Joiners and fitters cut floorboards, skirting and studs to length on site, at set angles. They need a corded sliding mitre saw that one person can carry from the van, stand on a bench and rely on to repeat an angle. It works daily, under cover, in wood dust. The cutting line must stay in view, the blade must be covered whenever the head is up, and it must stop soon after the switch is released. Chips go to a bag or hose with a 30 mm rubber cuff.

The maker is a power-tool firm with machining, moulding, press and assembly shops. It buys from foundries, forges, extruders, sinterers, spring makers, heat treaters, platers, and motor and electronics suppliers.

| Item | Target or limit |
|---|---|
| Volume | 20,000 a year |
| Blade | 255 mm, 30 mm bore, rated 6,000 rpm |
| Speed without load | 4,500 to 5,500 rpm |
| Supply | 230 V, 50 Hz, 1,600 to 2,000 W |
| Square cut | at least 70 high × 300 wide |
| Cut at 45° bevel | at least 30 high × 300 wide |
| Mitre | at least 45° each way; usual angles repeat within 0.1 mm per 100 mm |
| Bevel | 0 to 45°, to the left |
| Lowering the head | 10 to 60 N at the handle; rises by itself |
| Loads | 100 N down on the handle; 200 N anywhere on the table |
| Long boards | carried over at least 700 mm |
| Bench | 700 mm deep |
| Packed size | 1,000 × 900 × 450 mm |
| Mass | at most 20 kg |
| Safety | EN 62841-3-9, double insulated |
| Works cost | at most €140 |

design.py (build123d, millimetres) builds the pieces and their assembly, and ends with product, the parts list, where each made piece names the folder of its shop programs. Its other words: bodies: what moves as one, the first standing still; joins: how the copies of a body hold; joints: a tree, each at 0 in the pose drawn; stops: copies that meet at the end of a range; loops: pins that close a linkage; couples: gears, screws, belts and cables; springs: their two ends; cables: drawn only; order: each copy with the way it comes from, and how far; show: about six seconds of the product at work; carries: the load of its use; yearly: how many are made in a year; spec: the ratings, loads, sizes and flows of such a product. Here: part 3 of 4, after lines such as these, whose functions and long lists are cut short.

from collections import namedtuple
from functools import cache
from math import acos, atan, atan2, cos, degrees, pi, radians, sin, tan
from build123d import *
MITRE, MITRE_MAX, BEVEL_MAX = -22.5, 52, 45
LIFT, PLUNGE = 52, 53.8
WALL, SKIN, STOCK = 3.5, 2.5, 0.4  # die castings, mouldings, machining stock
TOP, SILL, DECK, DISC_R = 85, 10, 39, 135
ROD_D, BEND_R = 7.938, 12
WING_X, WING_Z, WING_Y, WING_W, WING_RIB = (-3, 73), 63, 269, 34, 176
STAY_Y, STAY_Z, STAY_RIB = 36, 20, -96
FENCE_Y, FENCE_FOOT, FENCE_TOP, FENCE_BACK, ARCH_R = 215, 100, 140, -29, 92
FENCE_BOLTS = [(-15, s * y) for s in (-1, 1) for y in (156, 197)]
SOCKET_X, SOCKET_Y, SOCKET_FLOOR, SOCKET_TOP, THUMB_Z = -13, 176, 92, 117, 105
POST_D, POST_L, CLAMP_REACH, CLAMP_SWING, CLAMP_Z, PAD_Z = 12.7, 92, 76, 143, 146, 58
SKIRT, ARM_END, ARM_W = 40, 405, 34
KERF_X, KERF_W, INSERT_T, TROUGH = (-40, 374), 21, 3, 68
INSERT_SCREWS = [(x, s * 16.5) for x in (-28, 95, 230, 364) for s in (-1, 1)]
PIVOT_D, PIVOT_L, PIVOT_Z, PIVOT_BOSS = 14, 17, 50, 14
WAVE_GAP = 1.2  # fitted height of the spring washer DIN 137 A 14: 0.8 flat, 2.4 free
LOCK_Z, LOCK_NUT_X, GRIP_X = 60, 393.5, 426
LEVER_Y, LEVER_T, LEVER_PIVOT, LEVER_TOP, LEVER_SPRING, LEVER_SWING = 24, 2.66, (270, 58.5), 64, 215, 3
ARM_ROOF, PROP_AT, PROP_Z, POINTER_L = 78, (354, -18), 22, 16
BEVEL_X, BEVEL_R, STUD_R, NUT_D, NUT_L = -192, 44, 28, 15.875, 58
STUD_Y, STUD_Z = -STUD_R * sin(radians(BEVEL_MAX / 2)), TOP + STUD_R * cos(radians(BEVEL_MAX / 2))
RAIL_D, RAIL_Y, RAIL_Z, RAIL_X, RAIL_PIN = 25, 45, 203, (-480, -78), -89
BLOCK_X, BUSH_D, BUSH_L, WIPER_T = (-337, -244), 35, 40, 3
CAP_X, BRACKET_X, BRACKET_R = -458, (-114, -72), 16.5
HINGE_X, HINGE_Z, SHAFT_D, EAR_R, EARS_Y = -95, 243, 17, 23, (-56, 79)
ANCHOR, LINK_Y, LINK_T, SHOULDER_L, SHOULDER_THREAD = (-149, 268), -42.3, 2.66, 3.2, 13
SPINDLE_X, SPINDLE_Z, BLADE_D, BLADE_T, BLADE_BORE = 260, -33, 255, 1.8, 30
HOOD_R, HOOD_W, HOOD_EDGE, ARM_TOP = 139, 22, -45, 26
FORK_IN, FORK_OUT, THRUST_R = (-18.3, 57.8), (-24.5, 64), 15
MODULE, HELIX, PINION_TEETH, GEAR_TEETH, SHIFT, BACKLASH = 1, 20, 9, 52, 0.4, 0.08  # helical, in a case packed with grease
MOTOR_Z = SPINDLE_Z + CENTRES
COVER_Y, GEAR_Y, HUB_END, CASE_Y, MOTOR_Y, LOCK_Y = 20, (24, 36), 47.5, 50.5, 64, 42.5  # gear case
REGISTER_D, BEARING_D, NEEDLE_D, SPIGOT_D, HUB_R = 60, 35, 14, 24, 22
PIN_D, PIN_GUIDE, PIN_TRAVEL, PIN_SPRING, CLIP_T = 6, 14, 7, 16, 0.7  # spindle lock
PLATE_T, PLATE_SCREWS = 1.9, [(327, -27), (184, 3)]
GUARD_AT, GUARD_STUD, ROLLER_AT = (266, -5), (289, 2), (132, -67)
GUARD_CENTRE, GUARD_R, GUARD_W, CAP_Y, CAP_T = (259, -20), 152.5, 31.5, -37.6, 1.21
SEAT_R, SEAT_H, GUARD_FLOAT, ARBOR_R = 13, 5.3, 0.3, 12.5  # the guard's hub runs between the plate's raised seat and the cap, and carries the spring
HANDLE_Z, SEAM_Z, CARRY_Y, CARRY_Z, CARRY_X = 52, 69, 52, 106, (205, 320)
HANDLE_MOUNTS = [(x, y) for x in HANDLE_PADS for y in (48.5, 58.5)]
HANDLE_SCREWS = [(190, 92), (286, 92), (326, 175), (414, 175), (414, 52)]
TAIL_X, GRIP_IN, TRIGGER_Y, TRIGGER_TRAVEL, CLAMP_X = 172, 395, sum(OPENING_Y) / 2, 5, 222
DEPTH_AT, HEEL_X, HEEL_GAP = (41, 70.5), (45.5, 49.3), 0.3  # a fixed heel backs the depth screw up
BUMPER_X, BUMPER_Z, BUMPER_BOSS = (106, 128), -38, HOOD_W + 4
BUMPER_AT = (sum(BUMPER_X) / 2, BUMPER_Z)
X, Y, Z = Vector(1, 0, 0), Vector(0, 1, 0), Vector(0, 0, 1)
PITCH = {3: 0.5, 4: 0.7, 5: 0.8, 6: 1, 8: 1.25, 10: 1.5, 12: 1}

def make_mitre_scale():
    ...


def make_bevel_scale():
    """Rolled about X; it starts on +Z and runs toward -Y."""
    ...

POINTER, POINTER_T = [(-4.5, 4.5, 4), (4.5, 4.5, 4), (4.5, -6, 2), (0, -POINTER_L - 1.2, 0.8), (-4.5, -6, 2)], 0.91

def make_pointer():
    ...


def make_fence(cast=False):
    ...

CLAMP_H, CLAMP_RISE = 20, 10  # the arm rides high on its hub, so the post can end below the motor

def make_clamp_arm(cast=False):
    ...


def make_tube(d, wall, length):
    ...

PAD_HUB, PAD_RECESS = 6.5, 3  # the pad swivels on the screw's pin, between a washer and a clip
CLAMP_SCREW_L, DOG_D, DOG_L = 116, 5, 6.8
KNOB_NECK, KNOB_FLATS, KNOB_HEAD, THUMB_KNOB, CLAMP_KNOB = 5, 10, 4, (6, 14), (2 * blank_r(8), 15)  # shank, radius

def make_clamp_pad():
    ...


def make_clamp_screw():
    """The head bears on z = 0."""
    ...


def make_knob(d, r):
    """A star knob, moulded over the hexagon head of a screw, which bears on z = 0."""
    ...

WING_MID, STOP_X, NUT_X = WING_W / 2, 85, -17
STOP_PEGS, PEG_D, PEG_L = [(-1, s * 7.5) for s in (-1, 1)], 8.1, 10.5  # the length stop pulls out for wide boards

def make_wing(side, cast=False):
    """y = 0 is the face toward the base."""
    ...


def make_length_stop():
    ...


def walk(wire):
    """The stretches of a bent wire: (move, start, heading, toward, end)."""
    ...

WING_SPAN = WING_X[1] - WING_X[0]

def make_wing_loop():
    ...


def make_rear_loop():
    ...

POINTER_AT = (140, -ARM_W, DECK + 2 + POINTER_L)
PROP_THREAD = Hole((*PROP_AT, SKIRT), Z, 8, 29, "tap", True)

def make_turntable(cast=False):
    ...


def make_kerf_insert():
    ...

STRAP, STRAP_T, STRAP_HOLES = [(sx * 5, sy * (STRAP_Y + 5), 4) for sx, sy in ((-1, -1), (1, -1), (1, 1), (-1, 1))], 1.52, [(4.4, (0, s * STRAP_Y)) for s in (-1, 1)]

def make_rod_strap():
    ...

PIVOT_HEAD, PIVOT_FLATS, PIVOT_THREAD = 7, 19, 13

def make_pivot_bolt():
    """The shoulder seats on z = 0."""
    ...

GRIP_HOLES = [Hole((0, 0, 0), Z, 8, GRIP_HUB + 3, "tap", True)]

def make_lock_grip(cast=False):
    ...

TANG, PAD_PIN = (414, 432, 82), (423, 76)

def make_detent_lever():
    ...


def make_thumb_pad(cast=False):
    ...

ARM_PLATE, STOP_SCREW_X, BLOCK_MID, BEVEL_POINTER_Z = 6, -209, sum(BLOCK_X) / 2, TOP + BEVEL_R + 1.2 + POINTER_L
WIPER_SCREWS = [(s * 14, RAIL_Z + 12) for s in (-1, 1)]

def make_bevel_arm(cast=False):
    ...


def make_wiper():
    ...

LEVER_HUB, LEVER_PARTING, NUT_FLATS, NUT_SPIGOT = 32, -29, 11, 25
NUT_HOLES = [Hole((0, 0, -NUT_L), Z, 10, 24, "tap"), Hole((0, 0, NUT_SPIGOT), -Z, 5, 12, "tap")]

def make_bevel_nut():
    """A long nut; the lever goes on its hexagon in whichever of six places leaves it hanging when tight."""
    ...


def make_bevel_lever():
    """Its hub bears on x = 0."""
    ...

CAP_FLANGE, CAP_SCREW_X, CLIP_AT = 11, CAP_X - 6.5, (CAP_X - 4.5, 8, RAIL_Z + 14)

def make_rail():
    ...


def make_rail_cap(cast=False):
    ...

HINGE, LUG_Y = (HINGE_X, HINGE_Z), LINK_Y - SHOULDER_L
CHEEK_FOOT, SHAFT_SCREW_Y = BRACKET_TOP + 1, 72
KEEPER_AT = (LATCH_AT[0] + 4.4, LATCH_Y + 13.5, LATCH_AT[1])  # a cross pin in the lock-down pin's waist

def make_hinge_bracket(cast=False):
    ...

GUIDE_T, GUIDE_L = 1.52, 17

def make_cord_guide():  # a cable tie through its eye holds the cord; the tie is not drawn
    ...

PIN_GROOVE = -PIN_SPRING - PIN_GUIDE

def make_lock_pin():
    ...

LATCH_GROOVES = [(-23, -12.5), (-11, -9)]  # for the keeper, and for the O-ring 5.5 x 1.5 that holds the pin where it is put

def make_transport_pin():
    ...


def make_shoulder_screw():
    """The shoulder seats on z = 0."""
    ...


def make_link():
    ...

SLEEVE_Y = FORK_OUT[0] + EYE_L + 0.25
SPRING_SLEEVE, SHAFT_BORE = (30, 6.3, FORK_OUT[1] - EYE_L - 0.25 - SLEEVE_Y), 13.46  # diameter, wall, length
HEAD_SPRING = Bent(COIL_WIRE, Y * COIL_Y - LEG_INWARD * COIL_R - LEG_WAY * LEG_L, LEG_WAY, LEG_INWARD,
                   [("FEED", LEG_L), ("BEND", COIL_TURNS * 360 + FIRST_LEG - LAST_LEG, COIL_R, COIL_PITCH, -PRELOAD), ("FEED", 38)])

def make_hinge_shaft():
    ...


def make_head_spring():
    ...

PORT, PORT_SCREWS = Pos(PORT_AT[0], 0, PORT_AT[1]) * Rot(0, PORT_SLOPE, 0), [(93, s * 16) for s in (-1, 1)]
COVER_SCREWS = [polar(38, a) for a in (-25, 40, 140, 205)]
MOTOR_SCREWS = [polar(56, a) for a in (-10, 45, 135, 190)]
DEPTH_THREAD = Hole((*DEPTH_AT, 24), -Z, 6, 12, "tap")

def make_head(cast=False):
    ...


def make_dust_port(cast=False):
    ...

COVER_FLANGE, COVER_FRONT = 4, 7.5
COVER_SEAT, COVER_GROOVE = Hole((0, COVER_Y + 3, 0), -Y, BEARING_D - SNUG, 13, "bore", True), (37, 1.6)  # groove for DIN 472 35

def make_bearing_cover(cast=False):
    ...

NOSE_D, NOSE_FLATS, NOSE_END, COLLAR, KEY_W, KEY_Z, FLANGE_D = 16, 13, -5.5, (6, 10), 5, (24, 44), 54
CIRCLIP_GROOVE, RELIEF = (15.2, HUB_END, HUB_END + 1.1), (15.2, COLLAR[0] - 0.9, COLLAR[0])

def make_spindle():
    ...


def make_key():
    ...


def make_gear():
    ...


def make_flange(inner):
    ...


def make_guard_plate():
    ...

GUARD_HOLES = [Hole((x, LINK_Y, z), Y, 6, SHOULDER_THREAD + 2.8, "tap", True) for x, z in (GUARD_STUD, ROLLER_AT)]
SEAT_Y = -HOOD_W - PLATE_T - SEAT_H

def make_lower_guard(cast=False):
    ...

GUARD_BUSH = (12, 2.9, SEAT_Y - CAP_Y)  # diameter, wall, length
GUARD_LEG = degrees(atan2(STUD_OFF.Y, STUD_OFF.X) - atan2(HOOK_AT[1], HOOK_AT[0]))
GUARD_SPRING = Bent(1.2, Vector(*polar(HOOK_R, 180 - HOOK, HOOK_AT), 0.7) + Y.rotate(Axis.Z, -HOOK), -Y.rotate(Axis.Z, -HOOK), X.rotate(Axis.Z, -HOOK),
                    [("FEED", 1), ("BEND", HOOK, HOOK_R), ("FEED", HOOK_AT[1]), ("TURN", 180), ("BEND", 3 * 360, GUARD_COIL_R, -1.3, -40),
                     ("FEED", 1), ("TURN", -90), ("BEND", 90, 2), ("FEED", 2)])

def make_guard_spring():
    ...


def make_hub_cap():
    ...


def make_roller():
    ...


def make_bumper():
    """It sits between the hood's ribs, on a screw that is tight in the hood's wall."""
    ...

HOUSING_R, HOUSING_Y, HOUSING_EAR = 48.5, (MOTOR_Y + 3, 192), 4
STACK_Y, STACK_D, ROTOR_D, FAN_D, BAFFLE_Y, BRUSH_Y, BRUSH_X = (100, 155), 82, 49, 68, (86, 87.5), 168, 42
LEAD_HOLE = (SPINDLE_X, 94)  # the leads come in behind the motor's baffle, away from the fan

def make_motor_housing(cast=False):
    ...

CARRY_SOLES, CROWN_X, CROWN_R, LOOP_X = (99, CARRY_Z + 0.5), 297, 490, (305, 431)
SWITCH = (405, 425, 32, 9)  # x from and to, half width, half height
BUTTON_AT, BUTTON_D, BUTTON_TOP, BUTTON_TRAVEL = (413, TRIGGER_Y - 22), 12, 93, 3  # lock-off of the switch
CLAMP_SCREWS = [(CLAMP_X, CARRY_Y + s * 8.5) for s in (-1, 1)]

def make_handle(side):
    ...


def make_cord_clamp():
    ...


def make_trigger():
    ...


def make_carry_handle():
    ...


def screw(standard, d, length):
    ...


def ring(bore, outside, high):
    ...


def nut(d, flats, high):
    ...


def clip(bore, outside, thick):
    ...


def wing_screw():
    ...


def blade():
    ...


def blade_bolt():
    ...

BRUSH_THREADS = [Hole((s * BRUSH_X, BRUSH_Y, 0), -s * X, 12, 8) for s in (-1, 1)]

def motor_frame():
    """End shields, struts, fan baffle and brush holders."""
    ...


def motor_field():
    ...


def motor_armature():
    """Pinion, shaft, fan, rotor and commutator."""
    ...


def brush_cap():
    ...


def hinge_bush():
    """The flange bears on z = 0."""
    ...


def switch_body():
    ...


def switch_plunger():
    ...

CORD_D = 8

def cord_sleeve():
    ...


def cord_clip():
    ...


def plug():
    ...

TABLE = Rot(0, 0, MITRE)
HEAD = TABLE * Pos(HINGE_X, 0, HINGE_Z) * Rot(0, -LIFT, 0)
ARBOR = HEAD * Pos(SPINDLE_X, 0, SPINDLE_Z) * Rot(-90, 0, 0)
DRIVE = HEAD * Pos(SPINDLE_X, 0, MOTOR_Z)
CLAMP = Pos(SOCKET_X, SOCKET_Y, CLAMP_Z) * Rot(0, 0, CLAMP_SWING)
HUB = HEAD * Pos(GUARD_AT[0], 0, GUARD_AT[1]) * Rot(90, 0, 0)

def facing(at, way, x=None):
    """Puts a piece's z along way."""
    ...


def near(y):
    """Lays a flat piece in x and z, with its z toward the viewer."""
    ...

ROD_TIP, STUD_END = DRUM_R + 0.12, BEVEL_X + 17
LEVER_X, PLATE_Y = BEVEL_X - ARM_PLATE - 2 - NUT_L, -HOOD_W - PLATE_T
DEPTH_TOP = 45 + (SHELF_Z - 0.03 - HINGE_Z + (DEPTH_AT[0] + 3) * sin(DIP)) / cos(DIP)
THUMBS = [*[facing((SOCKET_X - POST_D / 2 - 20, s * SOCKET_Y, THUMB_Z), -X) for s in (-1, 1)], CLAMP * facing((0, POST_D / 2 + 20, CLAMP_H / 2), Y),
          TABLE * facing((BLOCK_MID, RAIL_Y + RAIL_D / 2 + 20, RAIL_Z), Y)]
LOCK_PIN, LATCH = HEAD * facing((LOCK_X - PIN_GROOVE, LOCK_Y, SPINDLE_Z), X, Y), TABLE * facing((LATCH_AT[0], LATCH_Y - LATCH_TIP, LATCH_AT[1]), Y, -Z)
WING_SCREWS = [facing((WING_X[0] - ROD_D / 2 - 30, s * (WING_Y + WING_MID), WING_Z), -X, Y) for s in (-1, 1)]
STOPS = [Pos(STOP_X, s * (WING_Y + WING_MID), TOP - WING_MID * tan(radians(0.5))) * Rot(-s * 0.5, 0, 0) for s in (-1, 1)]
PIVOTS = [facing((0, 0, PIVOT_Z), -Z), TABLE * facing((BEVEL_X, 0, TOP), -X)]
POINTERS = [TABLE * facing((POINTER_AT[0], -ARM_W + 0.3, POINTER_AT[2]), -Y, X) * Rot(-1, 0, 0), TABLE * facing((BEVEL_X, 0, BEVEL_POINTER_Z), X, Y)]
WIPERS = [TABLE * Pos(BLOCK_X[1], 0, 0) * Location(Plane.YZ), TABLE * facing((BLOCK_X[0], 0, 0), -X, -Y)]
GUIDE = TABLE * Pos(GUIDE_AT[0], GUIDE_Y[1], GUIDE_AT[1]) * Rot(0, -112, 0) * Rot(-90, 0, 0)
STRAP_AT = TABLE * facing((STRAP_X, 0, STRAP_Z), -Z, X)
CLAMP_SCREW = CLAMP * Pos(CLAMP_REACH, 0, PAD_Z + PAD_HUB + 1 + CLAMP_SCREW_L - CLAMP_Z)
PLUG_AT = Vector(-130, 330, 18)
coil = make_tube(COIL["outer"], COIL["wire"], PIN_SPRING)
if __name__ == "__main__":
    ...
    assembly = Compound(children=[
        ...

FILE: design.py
        Pos(0, 0, DECK) * Rot(0, 0, -degrees(atan2(ARM_W, POINTER_AT[0]))) * make_mitre_scale(),  # Mitre scale-1
        Location() * make_fence(),  # Fence-1

        *[Pos(x, y, FENCE_FOOT) * ring(6.4, 12, 1.6) for x, y in FENCE_BOLTS],  # Fence washer
        *[Pos(x, y, FENCE_FOOT + 1.6) * screw("ISO4762", 6, 30) for x, y in FENCE_BOLTS],  # Fence screw
        Pos(0, 0, STAY_Z) * make_rear_loop(),  # Rear loop-1
        *[Pos(WING_X[0] + WING_SPAN / 2, 0, WING_Z) * Rot(0, 0, a) * make_wing_loop() for a in (180, 0)],  # Wing loop
        Pos(0, -WING_Y, 0) * make_wing(-1),  # Left wing-1
        Pos(0, WING_Y, 0) * make_wing(1),  # Right wing-1
        *[place * make_length_stop() for place in STOPS],  # Length stop
        *[facing((NUT_X, s * (WING_Y + WING_MID), WING_Z), X, Y) * nut(6, 10, 5.2) for s in (-1, 1)],  # Wing nut
        *[place * wing_screw() for place in WING_SCREWS],  # Wing screw
        *[facing((WING_X[0] - ROD_D / 2 - 25, s * WING_RIB, WING_Z), -X) * screw("ISO4026", 5, 25) for s in (-1, 1)],  # Loop screw
        Pos(SOCKET_X, SOCKET_Y, SOCKET_FLOOR) * make_tube(POST_D, 0, POST_L),  # Clamp post-1
        CLAMP * make_clamp_arm(),  # Clamp arm-1
        CLAMP_SCREW * make_clamp_screw(),  # Clamp screw-1
        CLAMP_SCREW * make_knob(*CLAMP_KNOB),  # Clamp knob-1
        CLAMP_SCREW * Pos(0, 0, -CLAMP_SCREW_L - 1.04 - PAD_HUB) * make_clamp_pad(),  # Clamp pad-1
        CLAMP_SCREW * Pos(0, 0, -CLAMP_SCREW_L - 1) * ring(5.3, 10, 1),  # Pad washer-1
        CLAMP_SCREW * Pos(0, 0, -CLAMP_SCREW_L - DOG_L + 0.7) * ring(DOG_D - 0.09, 11.5, 1.3),  # Pad clip-1
        *[place * make_knob(*THUMB_KNOB) for place in THUMBS],  # Thumb knob
        *[place * screw("ISO4017", 6, 20) for place in THUMBS],  # Thumb screw
        TABLE * make_turntable(),  # Turntable-1
        *[place * make_pivot_bolt() for place in PIVOTS],  # Pivot bolt
        *[place * Pos(0, 0, PIVOT_L - WAVE_GAP + 0.03) * ring(15, 28, WAVE_GAP - 0.06) for place in PIVOTS],  # Wave washer
        TABLE * Pos(0, 0, TOP - INSERT_T) * make_kerf_insert(),  # Kerf insert-1
        *[TABLE * Pos(x, y, TOP - 0.2) * screw("ISO10642", 3, 8) for x, y in INSERT_SCREWS],  # Insert screw
        TABLE * facing((LOCK_NUT_X, 0, LOCK_Z), X, Z) * nut(8, 13, 6.8),  # Lock nut-1
        TABLE * facing((ROD_TIP + 330, 0, LOCK_Z), X) * screw("ROD", 8, 330),  # Lock rod-1
        STRAP_AT * make_rod_strap(),  # Rod strap-1
        TABLE * facing((GRIP_X, 0, LOCK_Z), X) * make_lock_grip(),  # Lock grip-1
        TABLE * facing((GRIP_X, 0, LOCK_Z), -X) * nut(8, 13, 4),  # Grip nut-1
        TABLE * near(LEVER_Y + LEVER_T / 2) * make_detent_lever(),  # Detent lever-1
        TABLE * facing((LEVER_PIVOT[0], ARM_W - 0.6, LEVER_PIVOT[1]), -Y) * ring(3, 5, 16),  # Lever pin-1
        TABLE * Pos(0, LEVER_Y, 0) * make_thumb_pad(),  # Thumb pad-1

        TABLE * facing((PAD_PIN[0], LEVER_Y + 10.8, PAD_PIN[1]), -Y) * ring(1.8, 3, 14),  # Pad pin-1
        TABLE * Pos(LEVER_SPRING, LEVER_Y, LEVER_TOP) * coil,  # Coil spring-1
        *[place * Pos(0, 0, -PIN_SPRING) * coil for place in (LOCK_PIN, *WING_SCREWS)],  # Coil spring
        TABLE * facing((*PROP_AT, PROP_Z), -Z) * screw("ISO4017", 8, 45),  # Support screw-1
        TABLE * facing((*PROP_AT, SKIRT), -Z) * nut(8, 13, 6.8),  # Support nut-1
        TABLE * Pos(BEVEL_X + 1.5, 0, TOP) * Rot(-degrees(8 / BEVEL_R), 0, 0) * make_bevel_scale(),  # Bevel scale-1
        *[place * make_pointer() for place in POINTERS],  # Pointer
        TABLE * facing((STUD_END - 45, STUD_Y, STUD_Z), -X) * screw("ROD", 10, 45),  # Bevel stud-1
        TABLE * facing((BEVEL_X - ARM_PLATE, STUD_Y, STUD_Z), -X) * ring(10.5, 20, 2),  # Bevel washer-1
        TABLE * facing((LEVER_X, STUD_Y, STUD_Z), -X, Y) * make_bevel_nut(),  # Bevel nut-1
        TABLE * Pos(LEVER_X, STUD_Y, STUD_Z) * make_bevel_lever(),  # Bevel lever-1
        TABLE * facing((LEVER_X - LEVER_HUB, STUD_Y, STUD_Z), -X) * screw("ISO7045", 5, 16),  # Lever screw-1
        TABLE * make_bevel_arm(),  # Bevel arm-1
        *[TABLE * facing((STOP_SCREW_X, s * (NUT_D / 2 - STUD_Y + 30), STUD_Z), s * Y, Z) * screw("ISO4017", 8, 30) for s in (-1, 1)],  # Bevel stop
        *[TABLE * facing((STOP_SCREW_X, s * 44.28, STUD_Z), s * Y, Z) * nut(8, 13, 4) for s in (-1, 1)],  # Bevel stop nut
        *[TABLE * facing((x, s * RAIL_Y, RAIL_Z), X) * ring(RAIL_D + 0.01, BUSH_D, BUSH_L) for x in (BLOCK_X[0], BLOCK_X[1] - BUSH_L) for s in (-1, 1)],  # Linear bearing
        *[place * make_wiper() for place in WIPERS],  # Wiper
        *[place * Pos(y, z, WIPER_T) * screw("ISO10642", 4, 10) for place in WIPERS for y, z in WIPER_SCREWS],  # Wiper screw
        *[TABLE * facing((RAIL_X[0], s * RAIL_Y, RAIL_Z), X, Z) * make_rail() for s in (-1, 1)],  # Rail
        *[TABLE * facing((RAIL_PIN, s * (RAIL_Y + 16), RAIL_Z), -s * Y) * ring(3.6, 6, 32) for s in (-1, 1)],  # Rail pin
        TABLE * make_rail_cap(),  # Rail cap-1
        *[facing((STAY_RIB, s * STAY_Y, STAY_Z - ROD_D / 2 - 10), -Z) * screw("ISO4026", 5, 10) for s in (-1, 1)],  # Set screw
        TABLE * Pos(HINGE_X, SHAFT_SCREW_Y, HINGE_Z + SHAFT_D / 2 + 10) * screw("ISO4026", 5, 10),  # Set screw-3
        *[TABLE * facing((CAP_SCREW_X, s * RAIL_Y, RAIL_Z + 9.7 - 30), -Z) * screw("ISO4026", 5, 30) for s in (-1, 1)],  # Rail screw
        TABLE * Pos(CLIP_AT) * cord_clip(),  # Cord clip-1
        TABLE * make_hinge_bracket(),  # Hinge bracket-1
        GUIDE * make_cord_guide(),  # Cord guide-1
        *[place * screw("ISO7045", 4, 8) for place in (*(p * Pos(0, 0, POINTER_T) for p in POINTERS), TABLE * Pos(CLIP_AT) * Pos(0, 0, 1), GUIDE * Pos(0, 0, GUIDE_T))],  # Small screw
        LOCK_PIN * make_lock_pin(),  # Lock pin-1
        LOCK_PIN * Pos(0, 0, PIN_GROOVE - CLIP_T - 0.02) * clip(5, 11, CLIP_T),  # Pin clip-1
        LATCH * make_transport_pin(),  # Transport pin-1
        LATCH * Pos(0, 0, sum(LATCH_GROOVES[1]) / 2) * Solid.make_torus(3.5, 0.75),  # Pin ring-1
        TABLE * Pos(KEEPER_AT) * Pos(0, 0, -7) * ring(1.8, 3, 14),  # Keeper pin-1
        *[HEAD * facing((0, y, 0), way) * hinge_bush() for y, way in zip(FORK_OUT, (-Y, Y))],  # Hinge bush
        TABLE * facing((HINGE_X, 0, HINGE_Z), Y) * make_hinge_shaft(),  # Hinge shaft-1
        HEAD * facing((0, SLEEVE_Y, 0), Y) * make_tube(*SPRING_SLEEVE),  # Spring sleeve-1
        TABLE * Pos(HINGE_X, 0, HINGE_Z) * make_head_spring(),  # Head spring-1
        HEAD * make_head(),  # Head-1
        HEAD * Pos(*DEPTH_AT, DEPTH_TOP) * screw("ISO4017", 6, 45),  # Depth screw-1
        HEAD * Pos(*DEPTH_AT, 23.12) * nut(6, 10, 3),  # Depth nut-1
        HEAD * make_bumper(),  # Bumper-1
        HEAD * PORT * make_dust_port(),  # Dust port-1
        *[HEAD * Pos(x, y, ARM_TOP + SKIN - 0.24) * screw("ISO7045", 4, 8) for x, y in PORT_SCREWS],  # Small screw
        *[STRAP_AT * Pos(*at, STRAP_T) * screw("ISO7045", 4, 8) for _, at in STRAP_HOLES],  # Small screw
        HEAD * Pos(SPINDLE_X, 0, SPINDLE_Z) * make_bearing_cover(),  # Bearing cover-1
        *[HEAD * facing((SPINDLE_X + x, COVER_Y - COVER_FLANGE, SPINDLE_Z + z), -Y) * screw("ISO7045", 5, 10) for x, z in COVER_SCREWS],  # Pan screw
        *[HEAD * facing((x, PLATE_Y, z), -Y) * screw("ISO7045", 5, 10) for x, z in PLATE_SCREWS],  # Pan screw
        *[HEAD * Pos(x, y, HANDLE_Z + SKIN) * screw("ISO7045", 5, 10) for x, y in HANDLE_MOUNTS],  # Pan screw
        ARBOR * Pos(0, 0, COLLAR[1]) * ring(23.2, BEARING_D, 10),  # Bearing outer ring-1
        ARBOR * Pos(0, 0, COLLAR[1]) * ring(17, 22.8, 10),  # Bearing inner ring-1
        ARBOR * Pos(0, 0, COVER_Y) * clip(31, COVER_GROOVE[0], 1.5),  # Seat circlip-1
        ARBOR * Pos(0, 0, CASE_Y) * ring(10.02, NEEDLE_D, 10),  # Needle bearing-1
        ARBOR * make_spindle(),  # Spindle-1
        ARBOR * make_key(),  # Key-1
        ARBOR * make_gear(),  # Gear-1
        ARBOR * Pos(0, 0, HUB_END) * clip(CIRCLIP_GROOVE[0], 20.5, 1),  # Circlip-1
        ARBOR * Pos(0, 0, BLADE_T / 2) * make_flange(True),  # Inner flange-1
        ARBOR * blade(),  # Blade-1
        ARBOR * Rot(180, 0, 0) * Pos(0, 0, BLADE_T / 2) * make_flange(False),  # Outer flange-1
        ARBOR * Rot(180, 0, 0) * Pos(0, 0, COLLAR[0]) * blade_bolt(),  # Blade bolt-1
        DRIVE * motor_frame(),  # Motor frame-1
        DRIVE * motor_field(),  # Motor field-1
        *[DRIVE * facing(h.at, -h.way) * brush_cap() for h in BRUSH_THREADS],  # Brush cap
        DRIVE * Rot(-90, 0, 0) * Rot(0, 0, 90 - 180 / PINION_TEETH) * motor_armature(),  # Motor armature-1
        DRIVE * make_motor_housing(),  # Motor housing-1
        *[DRIVE * facing((x, HOUSING_Y[0] + HOUSING_EAR, z), Y) * screw("ISO7045", 5, 20) for x, z in MOTOR_SCREWS],  # Motor screw
        HEAD * make_handle(-1),  # Lower handle-1
        HEAD * make_handle(1),  # Upper handle-1
        HEAD * Pos(0, CARRY_Y, 0) * make_carry_handle(),  # Carry handle-1
        *[HEAD * Pos(x, y, SEAM_Z + 3) * screw("TAPPING", 4.2, 16) for x, y in HANDLE_SCREWS],  # Handle screw
        *[HEAD * facing((x, CARRY_Y, z - SKIN), -Z) * screw("TAPPING", 4.2, 16) for x, z in zip(CARRY_X, CARRY_SOLES)],  # Handle screw
        HEAD * Pos(0, TRIGGER_Y, SEAM_Z) * switch_body(),  # Switch-1
        HEAD * Pos(0, TRIGGER_Y, SEAM_Z) * switch_plunger(),  # Switch plunger-1
        HEAD * Pos(*BUTTON_AT, SEAM_Z + SWITCH[3] - 4) * make_tube(BUTTON_D, 0, BUTTON_TOP - SEAM_Z - SWITCH[3] + 4),  # Switch button-1
        HEAD * Pos(0, TRIGGER_Y, SEAM_Z) * make_trigger(),  # Trigger-1
        HEAD * facing((TAIL_X, CARRY_Y, SEAM_Z), -X) * cord_sleeve(),  # Cord sleeve-1
        HEAD * Pos(CLAMP_X, CARRY_Y, SEAM_Z + 3) * make_cord_clamp(),  # Cord clamp-1
        *[HEAD * Pos(x, y, SEAM_Z + 6) * screw("TAPPING", 3.5, 19) for x, y in CLAMP_SCREWS],  # Cord clamp screw
        HEAD * facing((BUMPER_AT[0], BUMPER_BOSS, BUMPER_AT[1]), Y) * screw("ISO7045", 5, 40),  # Bumper screw-1
        facing(PLUG_AT, Y) * plug(),  # Plug-1
        HEAD * near(-HOOD_W) * make_guard_plate(),  # Guard plate-1
        HUB * Pos(0, 0, CAP_T - CAP_Y) * screw("ISO7380", 6, 16),  # Guard screw-1
        HUB * facing((0, 0, HOOD_W + SEAT_H), -Z) * nut(6, 10, 3.2),  # Guard nut-1
        HUB * Pos(0, 0, -SEAT_Y) * make_tube(*GUARD_BUSH),  # Guard bush-1
        HEAD * make_lower_guard(),  # Lower guard-1
        HUB * Pos(0, 0, GUARD_W) * Rot(0, 0, GUARD_LEG) * make_guard_spring(),  # Guard spring-1
        HUB * Pos(0, 0, -CAP_Y) * Rot(0, 0, GUARD_LEG) * make_hub_cap(),  # Hub cap-1
        HEAD * facing((ROLLER_AT[0], LINK_Y - 0.15, ROLLER_AT[1]), -Y) * make_roller(),  # Roller-1
        TABLE * near(LINK_Y - 0.27) * make_link(),  # Link-1
        *[HEAD * facing(h.at, -Y) * make_shoulder_screw() for h in GUARD_HOLES],  # Shoulder screw
        TABLE * facing((ANCHOR[0], LUG_Y, ANCHOR[1]), Y) * make_shoulder_screw(),  # Shoulder screw-3
    ])


# ---------------------------------------------------------------- product

def made(name, material, finish, **more):
    return {name: {"folder": name.lower().replace(" ", "_"), "material": material, "finish": finish, **more}}


def thread(hole):
    return [{"male": False, "d": hole.d, "pitch": PITCH[hole.d], "from": hole.at, "to": Vector(hole.at) + hole.way * hole.depth}]


def male(d, start, end):
    return [{"male": True, "d": d, "pitch": PITCH[d], "from": [0, 0, start], "to": [0, 0, end]}]


def bought(name, what, finish="zinc steel", **more):
    return {name: {"bought": what, "finish": finish, **more}}


def copies(name, *numbers):
    return [f"{name}-{k}" for k in numbers]


def ones(*names):
    return [f"{name}-1" for name in names]


def put(names, way=None, travel=40, **more):
    return {"put": [names] if isinstance(names, str) else names, **({} if way is None else {"from": way, "travel": travel}), **more}


def group(name, *steps):
    return {"group": name, "steps": list(steps)}


def knob_steps(screw_, knob, way, travel=20):
    """The knob is moulded over the screw's head, and the two are screwed in as one."""
    return group(knob, put(screw_), put(knob, way)), put(f"@{knob}", way, travel)


def joint(name, kind, on, moves, at, axis, span=None, **more):
    return {"name": name, "type": kind, "on": on, "moves": moves, "at": at, "axis": axis, **({"range": span} if span else {}), **more}


def on_table(x, y, z):
    return (TABLE * Pos(x, y, z)).position


def on_head(x, y, z):
    return (HEAD * Pos(x, y, z)).position


def wire_ends(wire, place):
    return [(place * Pos(p)).position for p in (Vector(wire.start), list(walk(wire))[-1][-1])]


U, V = on_table(1, 0, 0), on_table(0, 1, 0)
HX, HZ = on_head(1, 0, 0) - on_head(0, 0, 0), on_head(0, 0, 1) - on_head(0, 0, 0)
ALU, NYLON, SHEET, S355, BOLT_STEEL = "aluminium A380", "PA6-GF30", "steel DC01", "structural steel S355", "bolt steel 23MnB4"
BLUE, SILVER, BLACK, DARK = "#0a66b7 paint", "#b9b9c1 paint", "#232327 plastic", "#1d1d20 paint"
# Class II: the motor's frame and shaft sleeve part its stacks from the castings, so there is no earth; the mains circuit's 16 A breaker protects the cord.
# Let go, the switch closes the armature across the brake winding, which stops the blade
MOTOR_UNIT = "universal motor 230 V 1800 W 29000 rpm, double insulated, with brake winding, fan, baffle, brushes and 9-tooth helical pinion"
BEARING_UNIT = "sealed ball bearing 6003-2RS, 17 x 35 x 10"
SWITCH_UNIT = "two-pole trigger switch 250 V 12 A, sprung off, with brake contact, lock-off button and suppression capacitor"
SLIDE = [BLOCK_X[1] + WIPER_T - BRACKET_X[0], BLOCK_X[0] - WIPER_T - CAP_X]
CLAMP_WAY, CLAMP_UP, CLAMP_RANGE = Y.rotate(Axis.Z, CLAMP_SWING), -72 * 360, [-227.5, 75]
WINGS, WING_TRAVEL = ((1, "left wing", -1), (2, "right wing", 1)), [-45.4, 58]
head_ends, guard_ends = wire_ends(HEAD_SPRING, TABLE * Pos(HINGE_X, 0, HINGE_Z)), wire_ends(GUARD_SPRING, HUB * Pos(0, 0, GUARD_W) * Rot(0, 0, GUARD_LEG))
clip_eye = on_table(CLIP_AT[0], CLIP_AT[1] + 12, CLIP_AT[2] + 5)

product = {
    "name": "Sliding compound mitre saw",
    "yearly": 20000,
    "pieces": {
        **made("Base", ALU, SILVER), **made("Fence", ALU, SILVER), **made("Turntable", ALU, BLUE, threads=thread(PROP_THREAD)), **made("Bevel arm", ALU, BLUE),
        **made("Hinge bracket", ALU, BLUE), **made("Rail cap", ALU, BLUE), **made("Head", ALU, BLUE, threads=thread(DEPTH_THREAD)), **made("Bearing cover", ALU, BLUE),
        **made("Clamp arm", ALU, DARK), **made("Bevel lever", ALU, DARK),
        **made("Left wing", NYLON, BLACK), **made("Right wing", NYLON, BLACK), **made("Length stop", NYLON, BLACK), **made("Thumb knob", NYLON, BLACK),
        **made("Clamp knob", NYLON, BLACK), **made("Clamp pad", NYLON, BLACK), **made("Kerf insert", "ABS", BLACK), **made("Lock grip", NYLON, BLACK, threads=thread(GRIP_HOLES[0])),
        **made("Thumb pad", NYLON, BLACK), **made("Wiper", NYLON, BLACK), **made("Roller", "PA6", BLACK), **made("Bumper", "rubber NR", "black rubber"),
        **made("Motor housing", NYLON + " V0", BLACK), **made("Lower handle", NYLON + " V0", BLACK), **made("Upper handle", NYLON + " V0", BLACK),
        **made("Dust port", NYLON, "#0a66b7 plastic"), **made("Carry handle", NYLON, BLACK), **made("Trigger", NYLON + " V0", BLACK), **made("Cord clamp", NYLON + " V0", BLACK), **made("Lower guard", "PC", "clear"),
        **made("Friction ring", SHEET, "zinc steel"), **made("Pointer", SHEET, "zinc steel"), **made("Rod strap", SHEET, "zinc steel"), **made("Detent lever", S355, "zinc steel"),
        **made("Cord guide", SHEET, "zinc steel"), **made("Link", SHEET, DARK), **made("Guard plate", SHEET, DARK), **made("Hub cap", SHEET, DARK),

        **made("Mitre scale", "aluminium 5052-H32", "aluminium"), **made("Bevel scale", "aluminium 5052-H32", "aluminium"),
        **made("Wing loop", S355, DARK), **made("Rear loop", "mild steel S235", DARK), **made("Clamp post", "steel C45", "blackened steel"),
        **made("Clamp screw", "cold-heading steel C10C", "blackened steel", threads=male(8, -KNOB_NECK - 2, -CLAMP_SCREW_L)),
        **made("Bevel nut", BOLT_STEEL, "blackened steel", threads=thread(NUT_HOLES[0])), **made("Spring sleeve", "acetal (POM)", BLACK),
        **made("Rail", "steel C45", "chrome"), **made("Hinge shaft", "steel C45", "blackened steel"),
        **made("Pivot bolt", BOLT_STEEL, "zinc steel", threads=male(10, -1.5, -PIVOT_THREAD)),
        **made("Shoulder screw", "cold-heading steel C10C", "zinc steel", threads=male(6, -1, -SHOULDER_THREAD)),
        **made("Lock pin", BOLT_STEEL, "blackened steel"), **made("Transport pin", BOLT_STEEL, "blackened steel"), **made("Guard bush", "free-cutting steel 11SMnPb30", "zinc steel"),
        **made("Spindle", "case-hardening steel 16MnCr5", "steel"), **made("Gear", "case-hardening steel 16MnCr5", "steel"),
        **made("Inner flange", "steel C45", "blackened steel"), **made("Outer flange", "steel C45", "blackened steel"),
        **made("Head spring", "spring steel FDSiCr", "blackened steel"), **made("Guard spring", "spring steel", "zinc steel"), **made("Coil spring", "spring steel", "zinc steel"),
        **bought("Fence washer", "ISO7089 M6"), **bought("Fence screw", "ISO4762 M6x30"), **bought("Wing nut", "ISO4032 M6"),
        **bought("Wing screw", "pressed-steel wing screw M6 x 30", material="steel", threads=male(6, 0, -30)),
        **bought("Loop screw", "ISO4026 M5x25", "blackened steel"), **bought("Set screw", "ISO4026 M5x10", "blackened steel"),
        **bought("Thumb screw", "ISO4017 M6x20"), **bought("Pad washer", "ISO7089 M5"), **bought("Pad clip", "toothed push-on washer for a 5 mm pin", "blackened steel", material="spring steel"),
        **bought("Wave washer", "curved spring washer DIN 137 A 14, 15 x 28 x 0.8, 2.4 high when free", material="spring steel", grams=3),
        **bought("Hinge bush", "flanged plastic plain bearing 17 x 19 x 9, flange 25 x 1", BLACK, material="PA6"), **bought("Rail screw", "ISO4026 M5x30", "blackened steel"),
        **bought("Pin ring", "ORING 5.5x1.5", "black rubber", material="rubber NBR"), **bought("Keeper pin", "spring pin ISO 8752 3 x 14", "blackened steel", material="spring steel"),
        **bought("Insert screw", "ISO10642 M3x8", "blackened steel"), **bought("Lock nut", "ISO4032 M8"),
        **bought("Lock rod", "ROD M8x330", "blackened steel"), **bought("Grip nut", "ISO4035 M8", "blackened steel"), **bought("Support screw", "ISO4017 M8x45"), **bought("Support nut", "ISO4032 M8"),
        **bought("Lever pin", "spring pin ISO 8752 5 x 16", "blackened steel", material="spring steel"), **bought("Pad pin", "spring pin ISO 8752 3 x 14", "blackened steel", material="spring steel"),
        **bought("Bevel stud", "threaded rod DIN 976 M10 x 45, class 10.9", material="alloy steel 42CrMo4", threads=male(10, 0, -45)),
        **bought("Lever screw", "ISO7045 M5x16", "blackened steel"), **bought("Bevel washer", "ISO7089 M10"),
        **bought("Bevel stop", "ISO4017 M8x30", "blackened steel"), **bought("Bevel stop nut", "ISO4035 M8", "blackened steel"), **bought("Wiper screw", "ISO10642 M4x10", "blackened steel"),
        **bought("Linear bearing", "linear ball bearing KH2540, sealed, 25 x 35 x 40", material="steel", grams=66),
        **bought("Rail pin", "spring pin ISO 8752 6 x 32", "blackened steel", material="spring steel"), **bought("Cord clip", "P-clip for 8 mm cable", material="steel"),
        **bought("Small screw", "ISO7045 M4x8"), **bought("Pin clip", "DIN6799 5"), **bought("Depth screw", "ISO4017 M6x45", "blackened steel"), **bought("Depth nut", "ISO4035 M6"),
        **bought("Pan screw", "ISO7045 M5x10"), **bought("Motor screw", "ISO7045 M5x20"), **bought("Handle screw", "TAPPING 4.2x16", "blackened steel"),
        **bought("Cord clamp screw", "TAPPING 3.5x19"), **bought("Bumper screw", "ISO7045 M5x40", "blackened steel"),
        **bought("Guard screw", "ISO7380 M6x16"), **bought("Guard nut", "ISO4035 M6"), **bought("Seat circlip", "circlip DIN 472 35 x 1.5", "blackened steel", material="spring steel", flexible=True),
        **bought("Bearing outer ring", BEARING_UNIT, "steel", material="steel"), **bought("Bearing inner ring", BEARING_UNIT, "steel", material="steel"),
        **bought("Needle bearing", "needle bearing HK1010, 10 x 14 x 10", "steel", material="steel"), **bought("Key", "parallel key DIN 6885 A 5 x 5 x 20", "steel", material="steel"),
        **bought("Circlip", "circlip DIN 471 16 x 1", "blackened steel", material="spring steel", flexible=True),
        **bought("Blade", "carbide-tipped circular saw blade 255 x 30, 40 teeth, 6000 rpm", "#d6d4de paint", material="steel"),
        **bought("Blade bolt", "flanged blade bolt M8 x 16, left-hand", "blackened steel", material="steel", threads=male(8, 0, -16)),
        **bought("Motor field", MOTOR_UNIT, "steel", material="steel", grams=1400), **bought("Motor armature", MOTOR_UNIT, "steel", material="steel", grams=950),
        **bought("Motor frame", MOTOR_UNIT, BLACK, material="PBT-GF30 V0", grams=150, threads=[t for h in BRUSH_THREADS for t in thread(h)]),
        **bought("Brush cap", "carbon brush cap M12 x 1", BLACK, material="bakelite", threads=male(12, 0, -6)),
        **bought("Switch", SWITCH_UNIT, BLACK, material="PA6", grams=30), **bought("Switch plunger", SWITCH_UNIT, BLACK, material="PA6"), **bought("Switch button", SWITCH_UNIT, BLACK, material="PA6"),
        **bought("Cord sleeve", "cord grommet with bend protector for 8 mm cable", "black rubber", material="rubber"),
        **bought("Plug", "mains plug CEE 7/17 250 V 16 A, moulded on a cord H05RR-F 2 x 1.5", BLACK, material="PVC", grams=45),
    },
    "bodies": {
        "base": ["Base-1"],
        "table": [*ones("Turntable", "Pivot bolt", "Kerf insert", "Lock nut", "Lever pin", "Coil spring", "Rod strap", "Bevel scale", "Pointer", "Small screw",
                        "Bevel stud", "Bevel washer"), "Pivot bolt-2", *copies("Wave washer", 1, 2), *copies("Insert screw", *range(1, 9)), *copies("Small screw", 7, 8)],
        "support": ones("Support screw", "Support nut"),
        "lock rod": ones("Lock rod", "Grip nut", "Lock grip"),
        "detent lever": ones("Detent lever", "Thumb pad", "Pad pin"),
        "bevel lever": ones("Bevel nut", "Bevel lever", "Lever screw"),
        "bevel arm": ["Bevel arm-1", "Pointer-2", "Small screw-2", *copies("Bevel stop", 1, 2), *copies("Bevel stop nut", 1, 2), *copies("Linear bearing", 1, 2, 3, 4), *copies("Wiper", 1, 2), *copies("Wiper screw", 1, 2, 3, 4)],
        "slide knob": ["Thumb screw-4", "Thumb knob-4"],
        "carriage": [*ones("Hinge bracket", "Rail cap", "Cord clip", "Cord guide", "Hinge shaft", "Spring sleeve", "Head spring"), *copies("Rail", 1, 2), *copies("Rail pin", 1, 2),
                     "Set screw-3", *copies("Rail screw", 1, 2), *copies("Small screw", 3, 4), "Shoulder screw-3", "Keeper pin-1"],
        "lock-down pin": ones("Transport pin", "Pin ring"),
        "head": [*ones("Head", "Depth screw", "Depth nut", "Bumper", "Dust port", "Bearing cover", "Bearing outer ring", "Needle bearing", "Motor frame", "Motor field", "Motor housing", "Lower handle", "Upper handle",
                       "Carry handle", "Switch", "Cord sleeve", "Cord clamp", "Guard plate", "Guard screw", "Guard bush", "Guard spring", "Hub cap", "Seat circlip", "Guard nut"),
                 *copies("Hinge bush", 1, 2), *copies("Brush cap", 1, 2),
                 *copies("Pan screw", *range(1, 11)), *copies("Motor screw", 1, 2, 3, 4), *copies("Handle screw", *range(1, 8)), *copies("Cord clamp screw", 1, 2), *copies("Small screw", 5, 6), "Bumper screw-1", "Coil spring-2"],
        "spindle lock pin": ones("Lock pin", "Pin clip"),
        "spindle": ones("Spindle", "Bearing inner ring", "Key", "Gear", "Circlip", "Inner flange", "Blade", "Outer flange", "Blade bolt"),
        "armature": ["Motor armature-1"],
        "trigger": ones("Trigger", "Switch plunger"),
        "lock-off": ["Switch button-1"],
        "guard": ["Lower guard-1", *copies("Shoulder screw", 1, 2)],
        "roller": ["Roller-1"],
        "link": ["Link-1"],
        "post knob": ["Thumb knob-2", "Thumb screw-2"],
        "clamp post": ["Clamp post-1"],
        "clamp arm": ["Clamp arm-1"],
        "arm knob": ["Thumb knob-3", "Thumb screw-3"],
        "clamp screw": ones("Clamp screw", "Clamp knob", "Pad washer", "Pad clip"),
        "clamp pad": ["Clamp pad-1"],
        **{name: [f"{name.capitalize()}-1", f"Wing nut-{k}", f"Coil spring-{k + 2}"] for k, name, s in WINGS},
        **{f"{name} stop": [f"Length stop-{k}"] for k, name, s in WINGS},
        **{f"{name} screw": [f"Wing screw-{k}"] for k, name, s in WINGS},
    },
    "joins": [
        ["Mitre scale-1", "Base-1", "glue"], ["Bevel scale-1", "Turntable-1", "glue"], ["Lever pin-1", "Turntable-1", "press"], ["Thumb pad-1", "Detent lever-1", "press"], ["Pad pin-1", "Detent lever-1", "press"],
        *[[f"Thumb knob-{k}", f"Thumb screw-{k}", "overmould"] for k in (1, 2, 3, 4)], ["Clamp knob-1", "Clamp screw-1", "overmould"], ["Pad clip-1", "Clamp screw-1", "press"],
        # Thread locker; the screws in the head and the guard have a nylon locking patch, which is not listed
        *[[c, "Turntable-1", "glue"] for c in ("Bevel stud-1", "Pivot bolt-1", "Pivot bolt-2")],
        *[[c, "Bevel arm-1", "press"] for c in copies("Linear bearing", 1, 2, 3, 4)], *[[c, "Hinge bracket-1", "press"] for c in (*copies("Rail", 1, 2), *copies("Rail pin", 1, 2), "Keeper pin-1")],
        *[[c, "Head-1", "press"] for c in copies("Hinge bush", 1, 2)],
        ["Bearing outer ring-1", "Bearing cover-1", "press"], ["Bearing inner ring-1", "Spindle-1", "press"], ["Needle bearing-1", "Head-1", "press"], ["Trigger-1", "Switch plunger-1", "press"],
    ],
    "joints": [
        joint("mitre", "hinge", "base", "table", (0, 0, TOP), Z, [-MITRE_MAX - MITRE, MITRE_MAX - MITRE], after={"mitre lock": -360, "detent": LEVER_SWING}, holds_by=["Lock rod-1", "Base-1"]),
        joint("mitre lock", "screw", "table", "lock rod", on_table(LOCK_NUT_X, 0, LOCK_Z), -U, [-360, 0], pitch=1.25),
        joint("detent", "hinge", "table", "detent lever", on_table(LEVER_PIVOT[0], LEVER_Y, LEVER_PIVOT[1]), V, [0, LEVER_SWING]),
        joint("support", "screw", "table", "support", on_table(*PROP_AT, SKIRT), -Z, [0, 13 * 360], pitch=1.25),
        joint("bevel lock", "screw", "table", "bevel lever", on_table(LEVER_X, STUD_Y, STUD_Z), U, [-60, 0], pitch=1.5),
        joint("bevel", "hinge", "table", "bevel arm", on_table(BEVEL_X, 0, TOP), U, [0, BEVEL_MAX], after={"bevel lock": -60}, holds_by=["Bevel washer-1", "Bevel arm-1"]),
        joint("slide lock", "screw", "bevel arm", "slide knob", THUMBS[3].position, -V, [-360, 0], pitch=1),
        joint("slide", "slide", "bevel arm", "carriage", on_table(BLOCK_MID, 0, RAIL_Z), U, SLIDE, after={"slide lock": -360}, holds_by=["Thumb screw-4", "Rail-2"]),
        joint("plunge", "hinge", "carriage", "head", on_head(0, 0, 0), V, [0, PLUNGE]),
        joint("lock-down", "slide", "carriage", "lock-down pin", LATCH.position, -V, [0, PIN_TRAVEL], after={"plunge": LIFT}, holds_by=ones("Pin ring", "Hinge bracket")),
        joint("guard", "hinge", "head", "guard", on_head(GUARD_AT[0], -GUARD_W, GUARD_AT[1]), V),
        joint("link", "hinge", "carriage", "link", on_table(ANCHOR[0], LINK_Y - 1.6, ANCHOR[1]), V),
        joint("roller", "hinge", "guard", "roller", on_head(ROLLER_AT[0], LINK_Y - 1.6, ROLLER_AT[1]), V),
        joint("motor", "hinge", "head", "armature", on_head(SPINDLE_X, MOTOR_Y, MOTOR_Z), -V),
        joint("spindle", "hinge", "head", "spindle", on_head(SPINDLE_X, 15, SPINDLE_Z), V),
        joint("spindle lock", "slide", "head", "spindle lock pin", LOCK_PIN.position, -HX, [0, PIN_TRAVEL]),
        joint("lock-off", "slide", "head", "lock-off", on_head(*BUTTON_AT, SEAM_Z + SWITCH[3]), -HZ, [0, BUTTON_TRAVEL]),
        joint("trigger", "slide", "head", "trigger", on_head(SWITCH[0], TRIGGER_Y, SEAM_Z), HX, [0, TRIGGER_TRAVEL], after={"lock-off": BUTTON_TRAVEL}),
        joint("post lock", "screw", "base", "post knob", THUMBS[1].position, X, [-180, 0], pitch=1),
        joint("clamp swing", "hinge", "base", "clamp post", (SOCKET_X, SOCKET_Y, THUMB_Z), Z, CLAMP_RANGE, after={"post lock": -180, "clamp": CLAMP_UP},
              holds_by=["Thumb screw-2", "Clamp post-1"], lifts_off=True),
        joint("arm lock", "screw", "clamp arm", "arm knob", THUMBS[2].position, -CLAMP_WAY, [-180, 0], pitch=1),
        joint("clamp height", "slide", "clamp post", "clamp arm", CLAMP.position, Z, [FENCE_TOP + 0.5 - CLAMP_Z, SOCKET_FLOOR + POST_L - CLAMP_Z - CLAMP_H], after={"arm lock": -180},
              holds_by=["Thumb screw-3", "Clamp post-1"], comes_out=True),
        joint("clamp", "screw", "clamp arm", "clamp screw", CLAMP_SCREW.position, -Z, [CLAMP_UP, 0], pitch=1.25),
        joint("pad", "hinge", "clamp screw", "clamp pad", (CLAMP * Pos(CLAMP_REACH, 0, PAD_Z + PAD_HUB - CLAMP_Z)).position, Z),
        *[joint(f"{name} stop", "slide", name, f"{name} stop", STOPS[k - 1].position, STOPS[k - 1].z_axis.direction, [0, PEG_L], comes_out=True) for k, name, s in WINGS],
        *[joint(f"{name} lock", "screw", name, f"{name} screw", WING_SCREWS[k - 1].position, X, [-180, 0], pitch=1) for k, name, s in WINGS],
        *[joint(name, "slide", "base", name, (WING_X[0], s * WING_Y, WING_Z), s * Y, WING_TRAVEL, after={f"{name} lock": -180}, holds_by=[f"Wing screw-{k}", f"Wing loop-{k}"]) for k, name, s in WINGS],
    ],
    "stops": [
        {"joint": "mitre", "at": -MITRE_MAX - MITRE, "between": ones("Turntable", "Base")}, {"joint": "mitre", "at": MITRE_MAX - MITRE, "between": ones("Turntable", "Base")},
        {"joint": "detent", "at": 0, "between": ones("Detent lever", "Base")}, {"joint": "detent", "at": LEVER_SWING, "between": ones("Detent lever", "Turntable")},
        {"joint": "bevel", "at": 0, "between": ones("Bevel stop", "Bevel nut")}, {"joint": "bevel", "at": BEVEL_MAX, "between": ["Bevel stop-2", "Bevel nut-1"]},
        {"joint": "slide", "at": SLIDE[0], "between": ones("Hinge bracket", "Wiper")}, {"joint": "slide", "at": SLIDE[1], "between": ["Rail cap-1", "Wiper-2"]},
        {"joint": "plunge", "at": 0, "between": ones("Head", "Hinge bracket")}, {"joint": "plunge", "at": PLUNGE, "between": ones("Depth screw", "Hinge bracket")},
        {"joint": "lock-down", "at": 0, "between": ones("Transport pin", "Keeper pin")}, {"joint": "lock-down", "at": PIN_TRAVEL, "between": ones("Transport pin", "Hinge bracket")},
        {"joint": "spindle lock", "at": 0, "between": ones("Pin clip", "Head")}, {"joint": "spindle lock", "at": PIN_TRAVEL, "between": ones("Pin clip", "Gear")},
        *[{"joint": name, "at": at, "between": [f"{name.capitalize()}-1", other]} for k, name, s in WINGS for at, other in zip(WING_TRAVEL, ("Base-1", f"Wing loop-{k}"))],
        *[{"joint": f"{name} stop", "at": 0, "between": [f"Length stop-{k}", f"{name.capitalize()}-1"]} for k, name, s in WINGS],
        {"joint": "lock-off", "at": BUTTON_TRAVEL, "between": ones("Switch button", "Switch")},
        {"joint": "trigger", "at": 0, "between": ones("Trigger", "Lower handle")}, {"joint": "trigger", "at": TRIGGER_TRAVEL, "between": ones("Trigger", "Switch")},
    ],
    # The guard's spring holds its stud at the end of the link's slot. The work, or the table in a full bevel cut, opens the guard further
    "loops": [{"between": ["link", "guard"], "at": on_head(GUARD_STUD[0], LINK_Y - 1.6, GUARD_STUD[1]), "axis": V}],
    "couples": [{"follows": "spindle", "drive": "motor", "ratio": PINION_TEETH / GEAR_TEETH, "between": ones("Gear", "Motor armature")}],
    "springs": [
        {"copy": "Head spring-1", "from": ["carriage", head_ends[0]], "to": ["head", head_ends[1]]},
        {"copy": "Guard spring-1", "from": ["guard", guard_ends[0]], "to": ["head", guard_ends[1]]},
        {"copy": "Coil spring-1", "from": ["detent lever", on_table(LEVER_SPRING, LEVER_Y, LEVER_TOP)], "to": ["table", on_table(LEVER_SPRING, LEVER_Y, LEVER_TOP + PIN_SPRING)]},
        *[{"copy": f"Coil spring-{k}", "from": [fixed, (place * Pos(0, 0, -PIN_SPRING)).position], "to": [pin, place.position]}
          for k, fixed, pin, place in zip((2, 3, 4), ("head", "left wing", "right wing"), ("spindle lock pin", "left wing screw", "right wing screw"), (LOCK_PIN, *WING_SCREWS))],
    ],
    "cables": [
        {"d": CORD_D, "finish": "black rubber", "through": [
            ["base", PLUG_AT, -Y], ["table", on_table(-222, 75, 80), Z], ["bevel arm", on_table(-285, 80, 170), Z - U], ["carriage", on_table(-400, 66, RAIL_Z - 2), -U],
            ["carriage", on_table(CAP_X - 4, 72.5, RAIL_Z), -U], ["carriage", on_table(-477, 62, 218), Z - V], ["carriage", on_table(-479, 42, 226), -V],
            ["carriage", clip_eye, U], ["carriage", on_table(-400, 20, 236), U], ["carriage", on_table(-300, 24, 237), U], ["carriage", on_table(-190, 66, 221), U + V * 0.4],
            ["carriage", on_table(-120, 88, 232), U + Z], ["head", on_head(70, 80, 40), HX - V * 0.4], ["head", on_head(TAIL_X - 62, CARRY_Y, SEAM_Z), HX], ["head", on_head(CLAMP_X + 10, CARRY_Y, SEAM_Z), HX]]},
        *[{"d": 2.6, "finish": colour, "through": [["head", on_head(x + d, y + d, SEAM_Z + 2 * d), way] for x, y, way in (
            (CLAMP_X + 10, CARRY_Y, HX), (312, 72, HX), (330, 72, HX), (338, 60, -V), (355, 49, HX), (388, 49, HX), (403, 63, V + HX), (415, TRIGGER_Y - SWITCH[2], V))]}
          for d, colour in ((-1, "brown plastic"), (1, "blue plastic"))],
        # two leads feed the motor, two close its brake circuit
        *[{"d": 2.6, "finish": colour, "through": [*(["head", on_head(x + dx, y + dx, SEAM_Z + dz), way] for x, y, way in (
            (415, TRIGGER_Y + SWITCH[2] - dx, V), (400, 166, V - HX), (385, 175, -HX), (352, 175, -HX), (332, 150, -V), (320, 100, -V - HX * 0.5), (286, 79, -HX))),
            ["head", on_head(LEAD_HOLE[0] + dx, LEAD_HOLE[1] + dz, HANDLE_Z + SKIN), -HZ], ["head", on_head(LEAD_HOLE[0] + dx, LEAD_HOLE[1] + dz, MOTOR_Z + 44), -HZ],
            ["head", on_head(LEAD_HOLE[0] + dx, STACK_Y[0], MOTOR_Z + 36 + dz), V]]} for dx in (-1.5, 1.5) for dz, colour in ((-1.5, "black plastic"), (1.5, "red plastic"))],
    ],
    "order": [
        put("Base-1"), put(ones("Friction ring", "Mitre scale"), Z, 60), put("Rear loop-1", -X, 80), put(copies("Set screw", 1, 2), -Z, 20),
        group("table", put("Turntable-1"), put("Lock nut-1", -Z), put("Coil spring-1", -Z), put("Detent lever-1", -Z, 60), put("Lever pin-1", V), put("Thumb pad-1", Z), put("Pad pin-1", V),
              group("support", put("Support screw-1"), put("Support nut-1", Z)), put("@support", -Z), put("Rod strap-1", -Z), put(copies("Small screw", 7, 8), -Z),
              put("Bevel scale-1", Z - V * 0.5), put("Pointer-1", -V), put("Small screw-1", -V),
              put("Kerf insert-1", Z), put(copies("Insert screw", *range(1, 9)), Z), put("Bevel stud-1", -U)),
        put("@table", Z, 90), put("Wave washer-1", -Z), put("Pivot bolt-1", -Z, 60), put("Lock rod-1", U, 300), put("Grip nut-1", U), put("Lock grip-1", U),
        put("Fence-1", Z, 80), put(copies("Fence washer", 1, 2, 3, 4), Z, 60), put(copies("Fence screw", 1, 2, 3, 4), Z, 80),
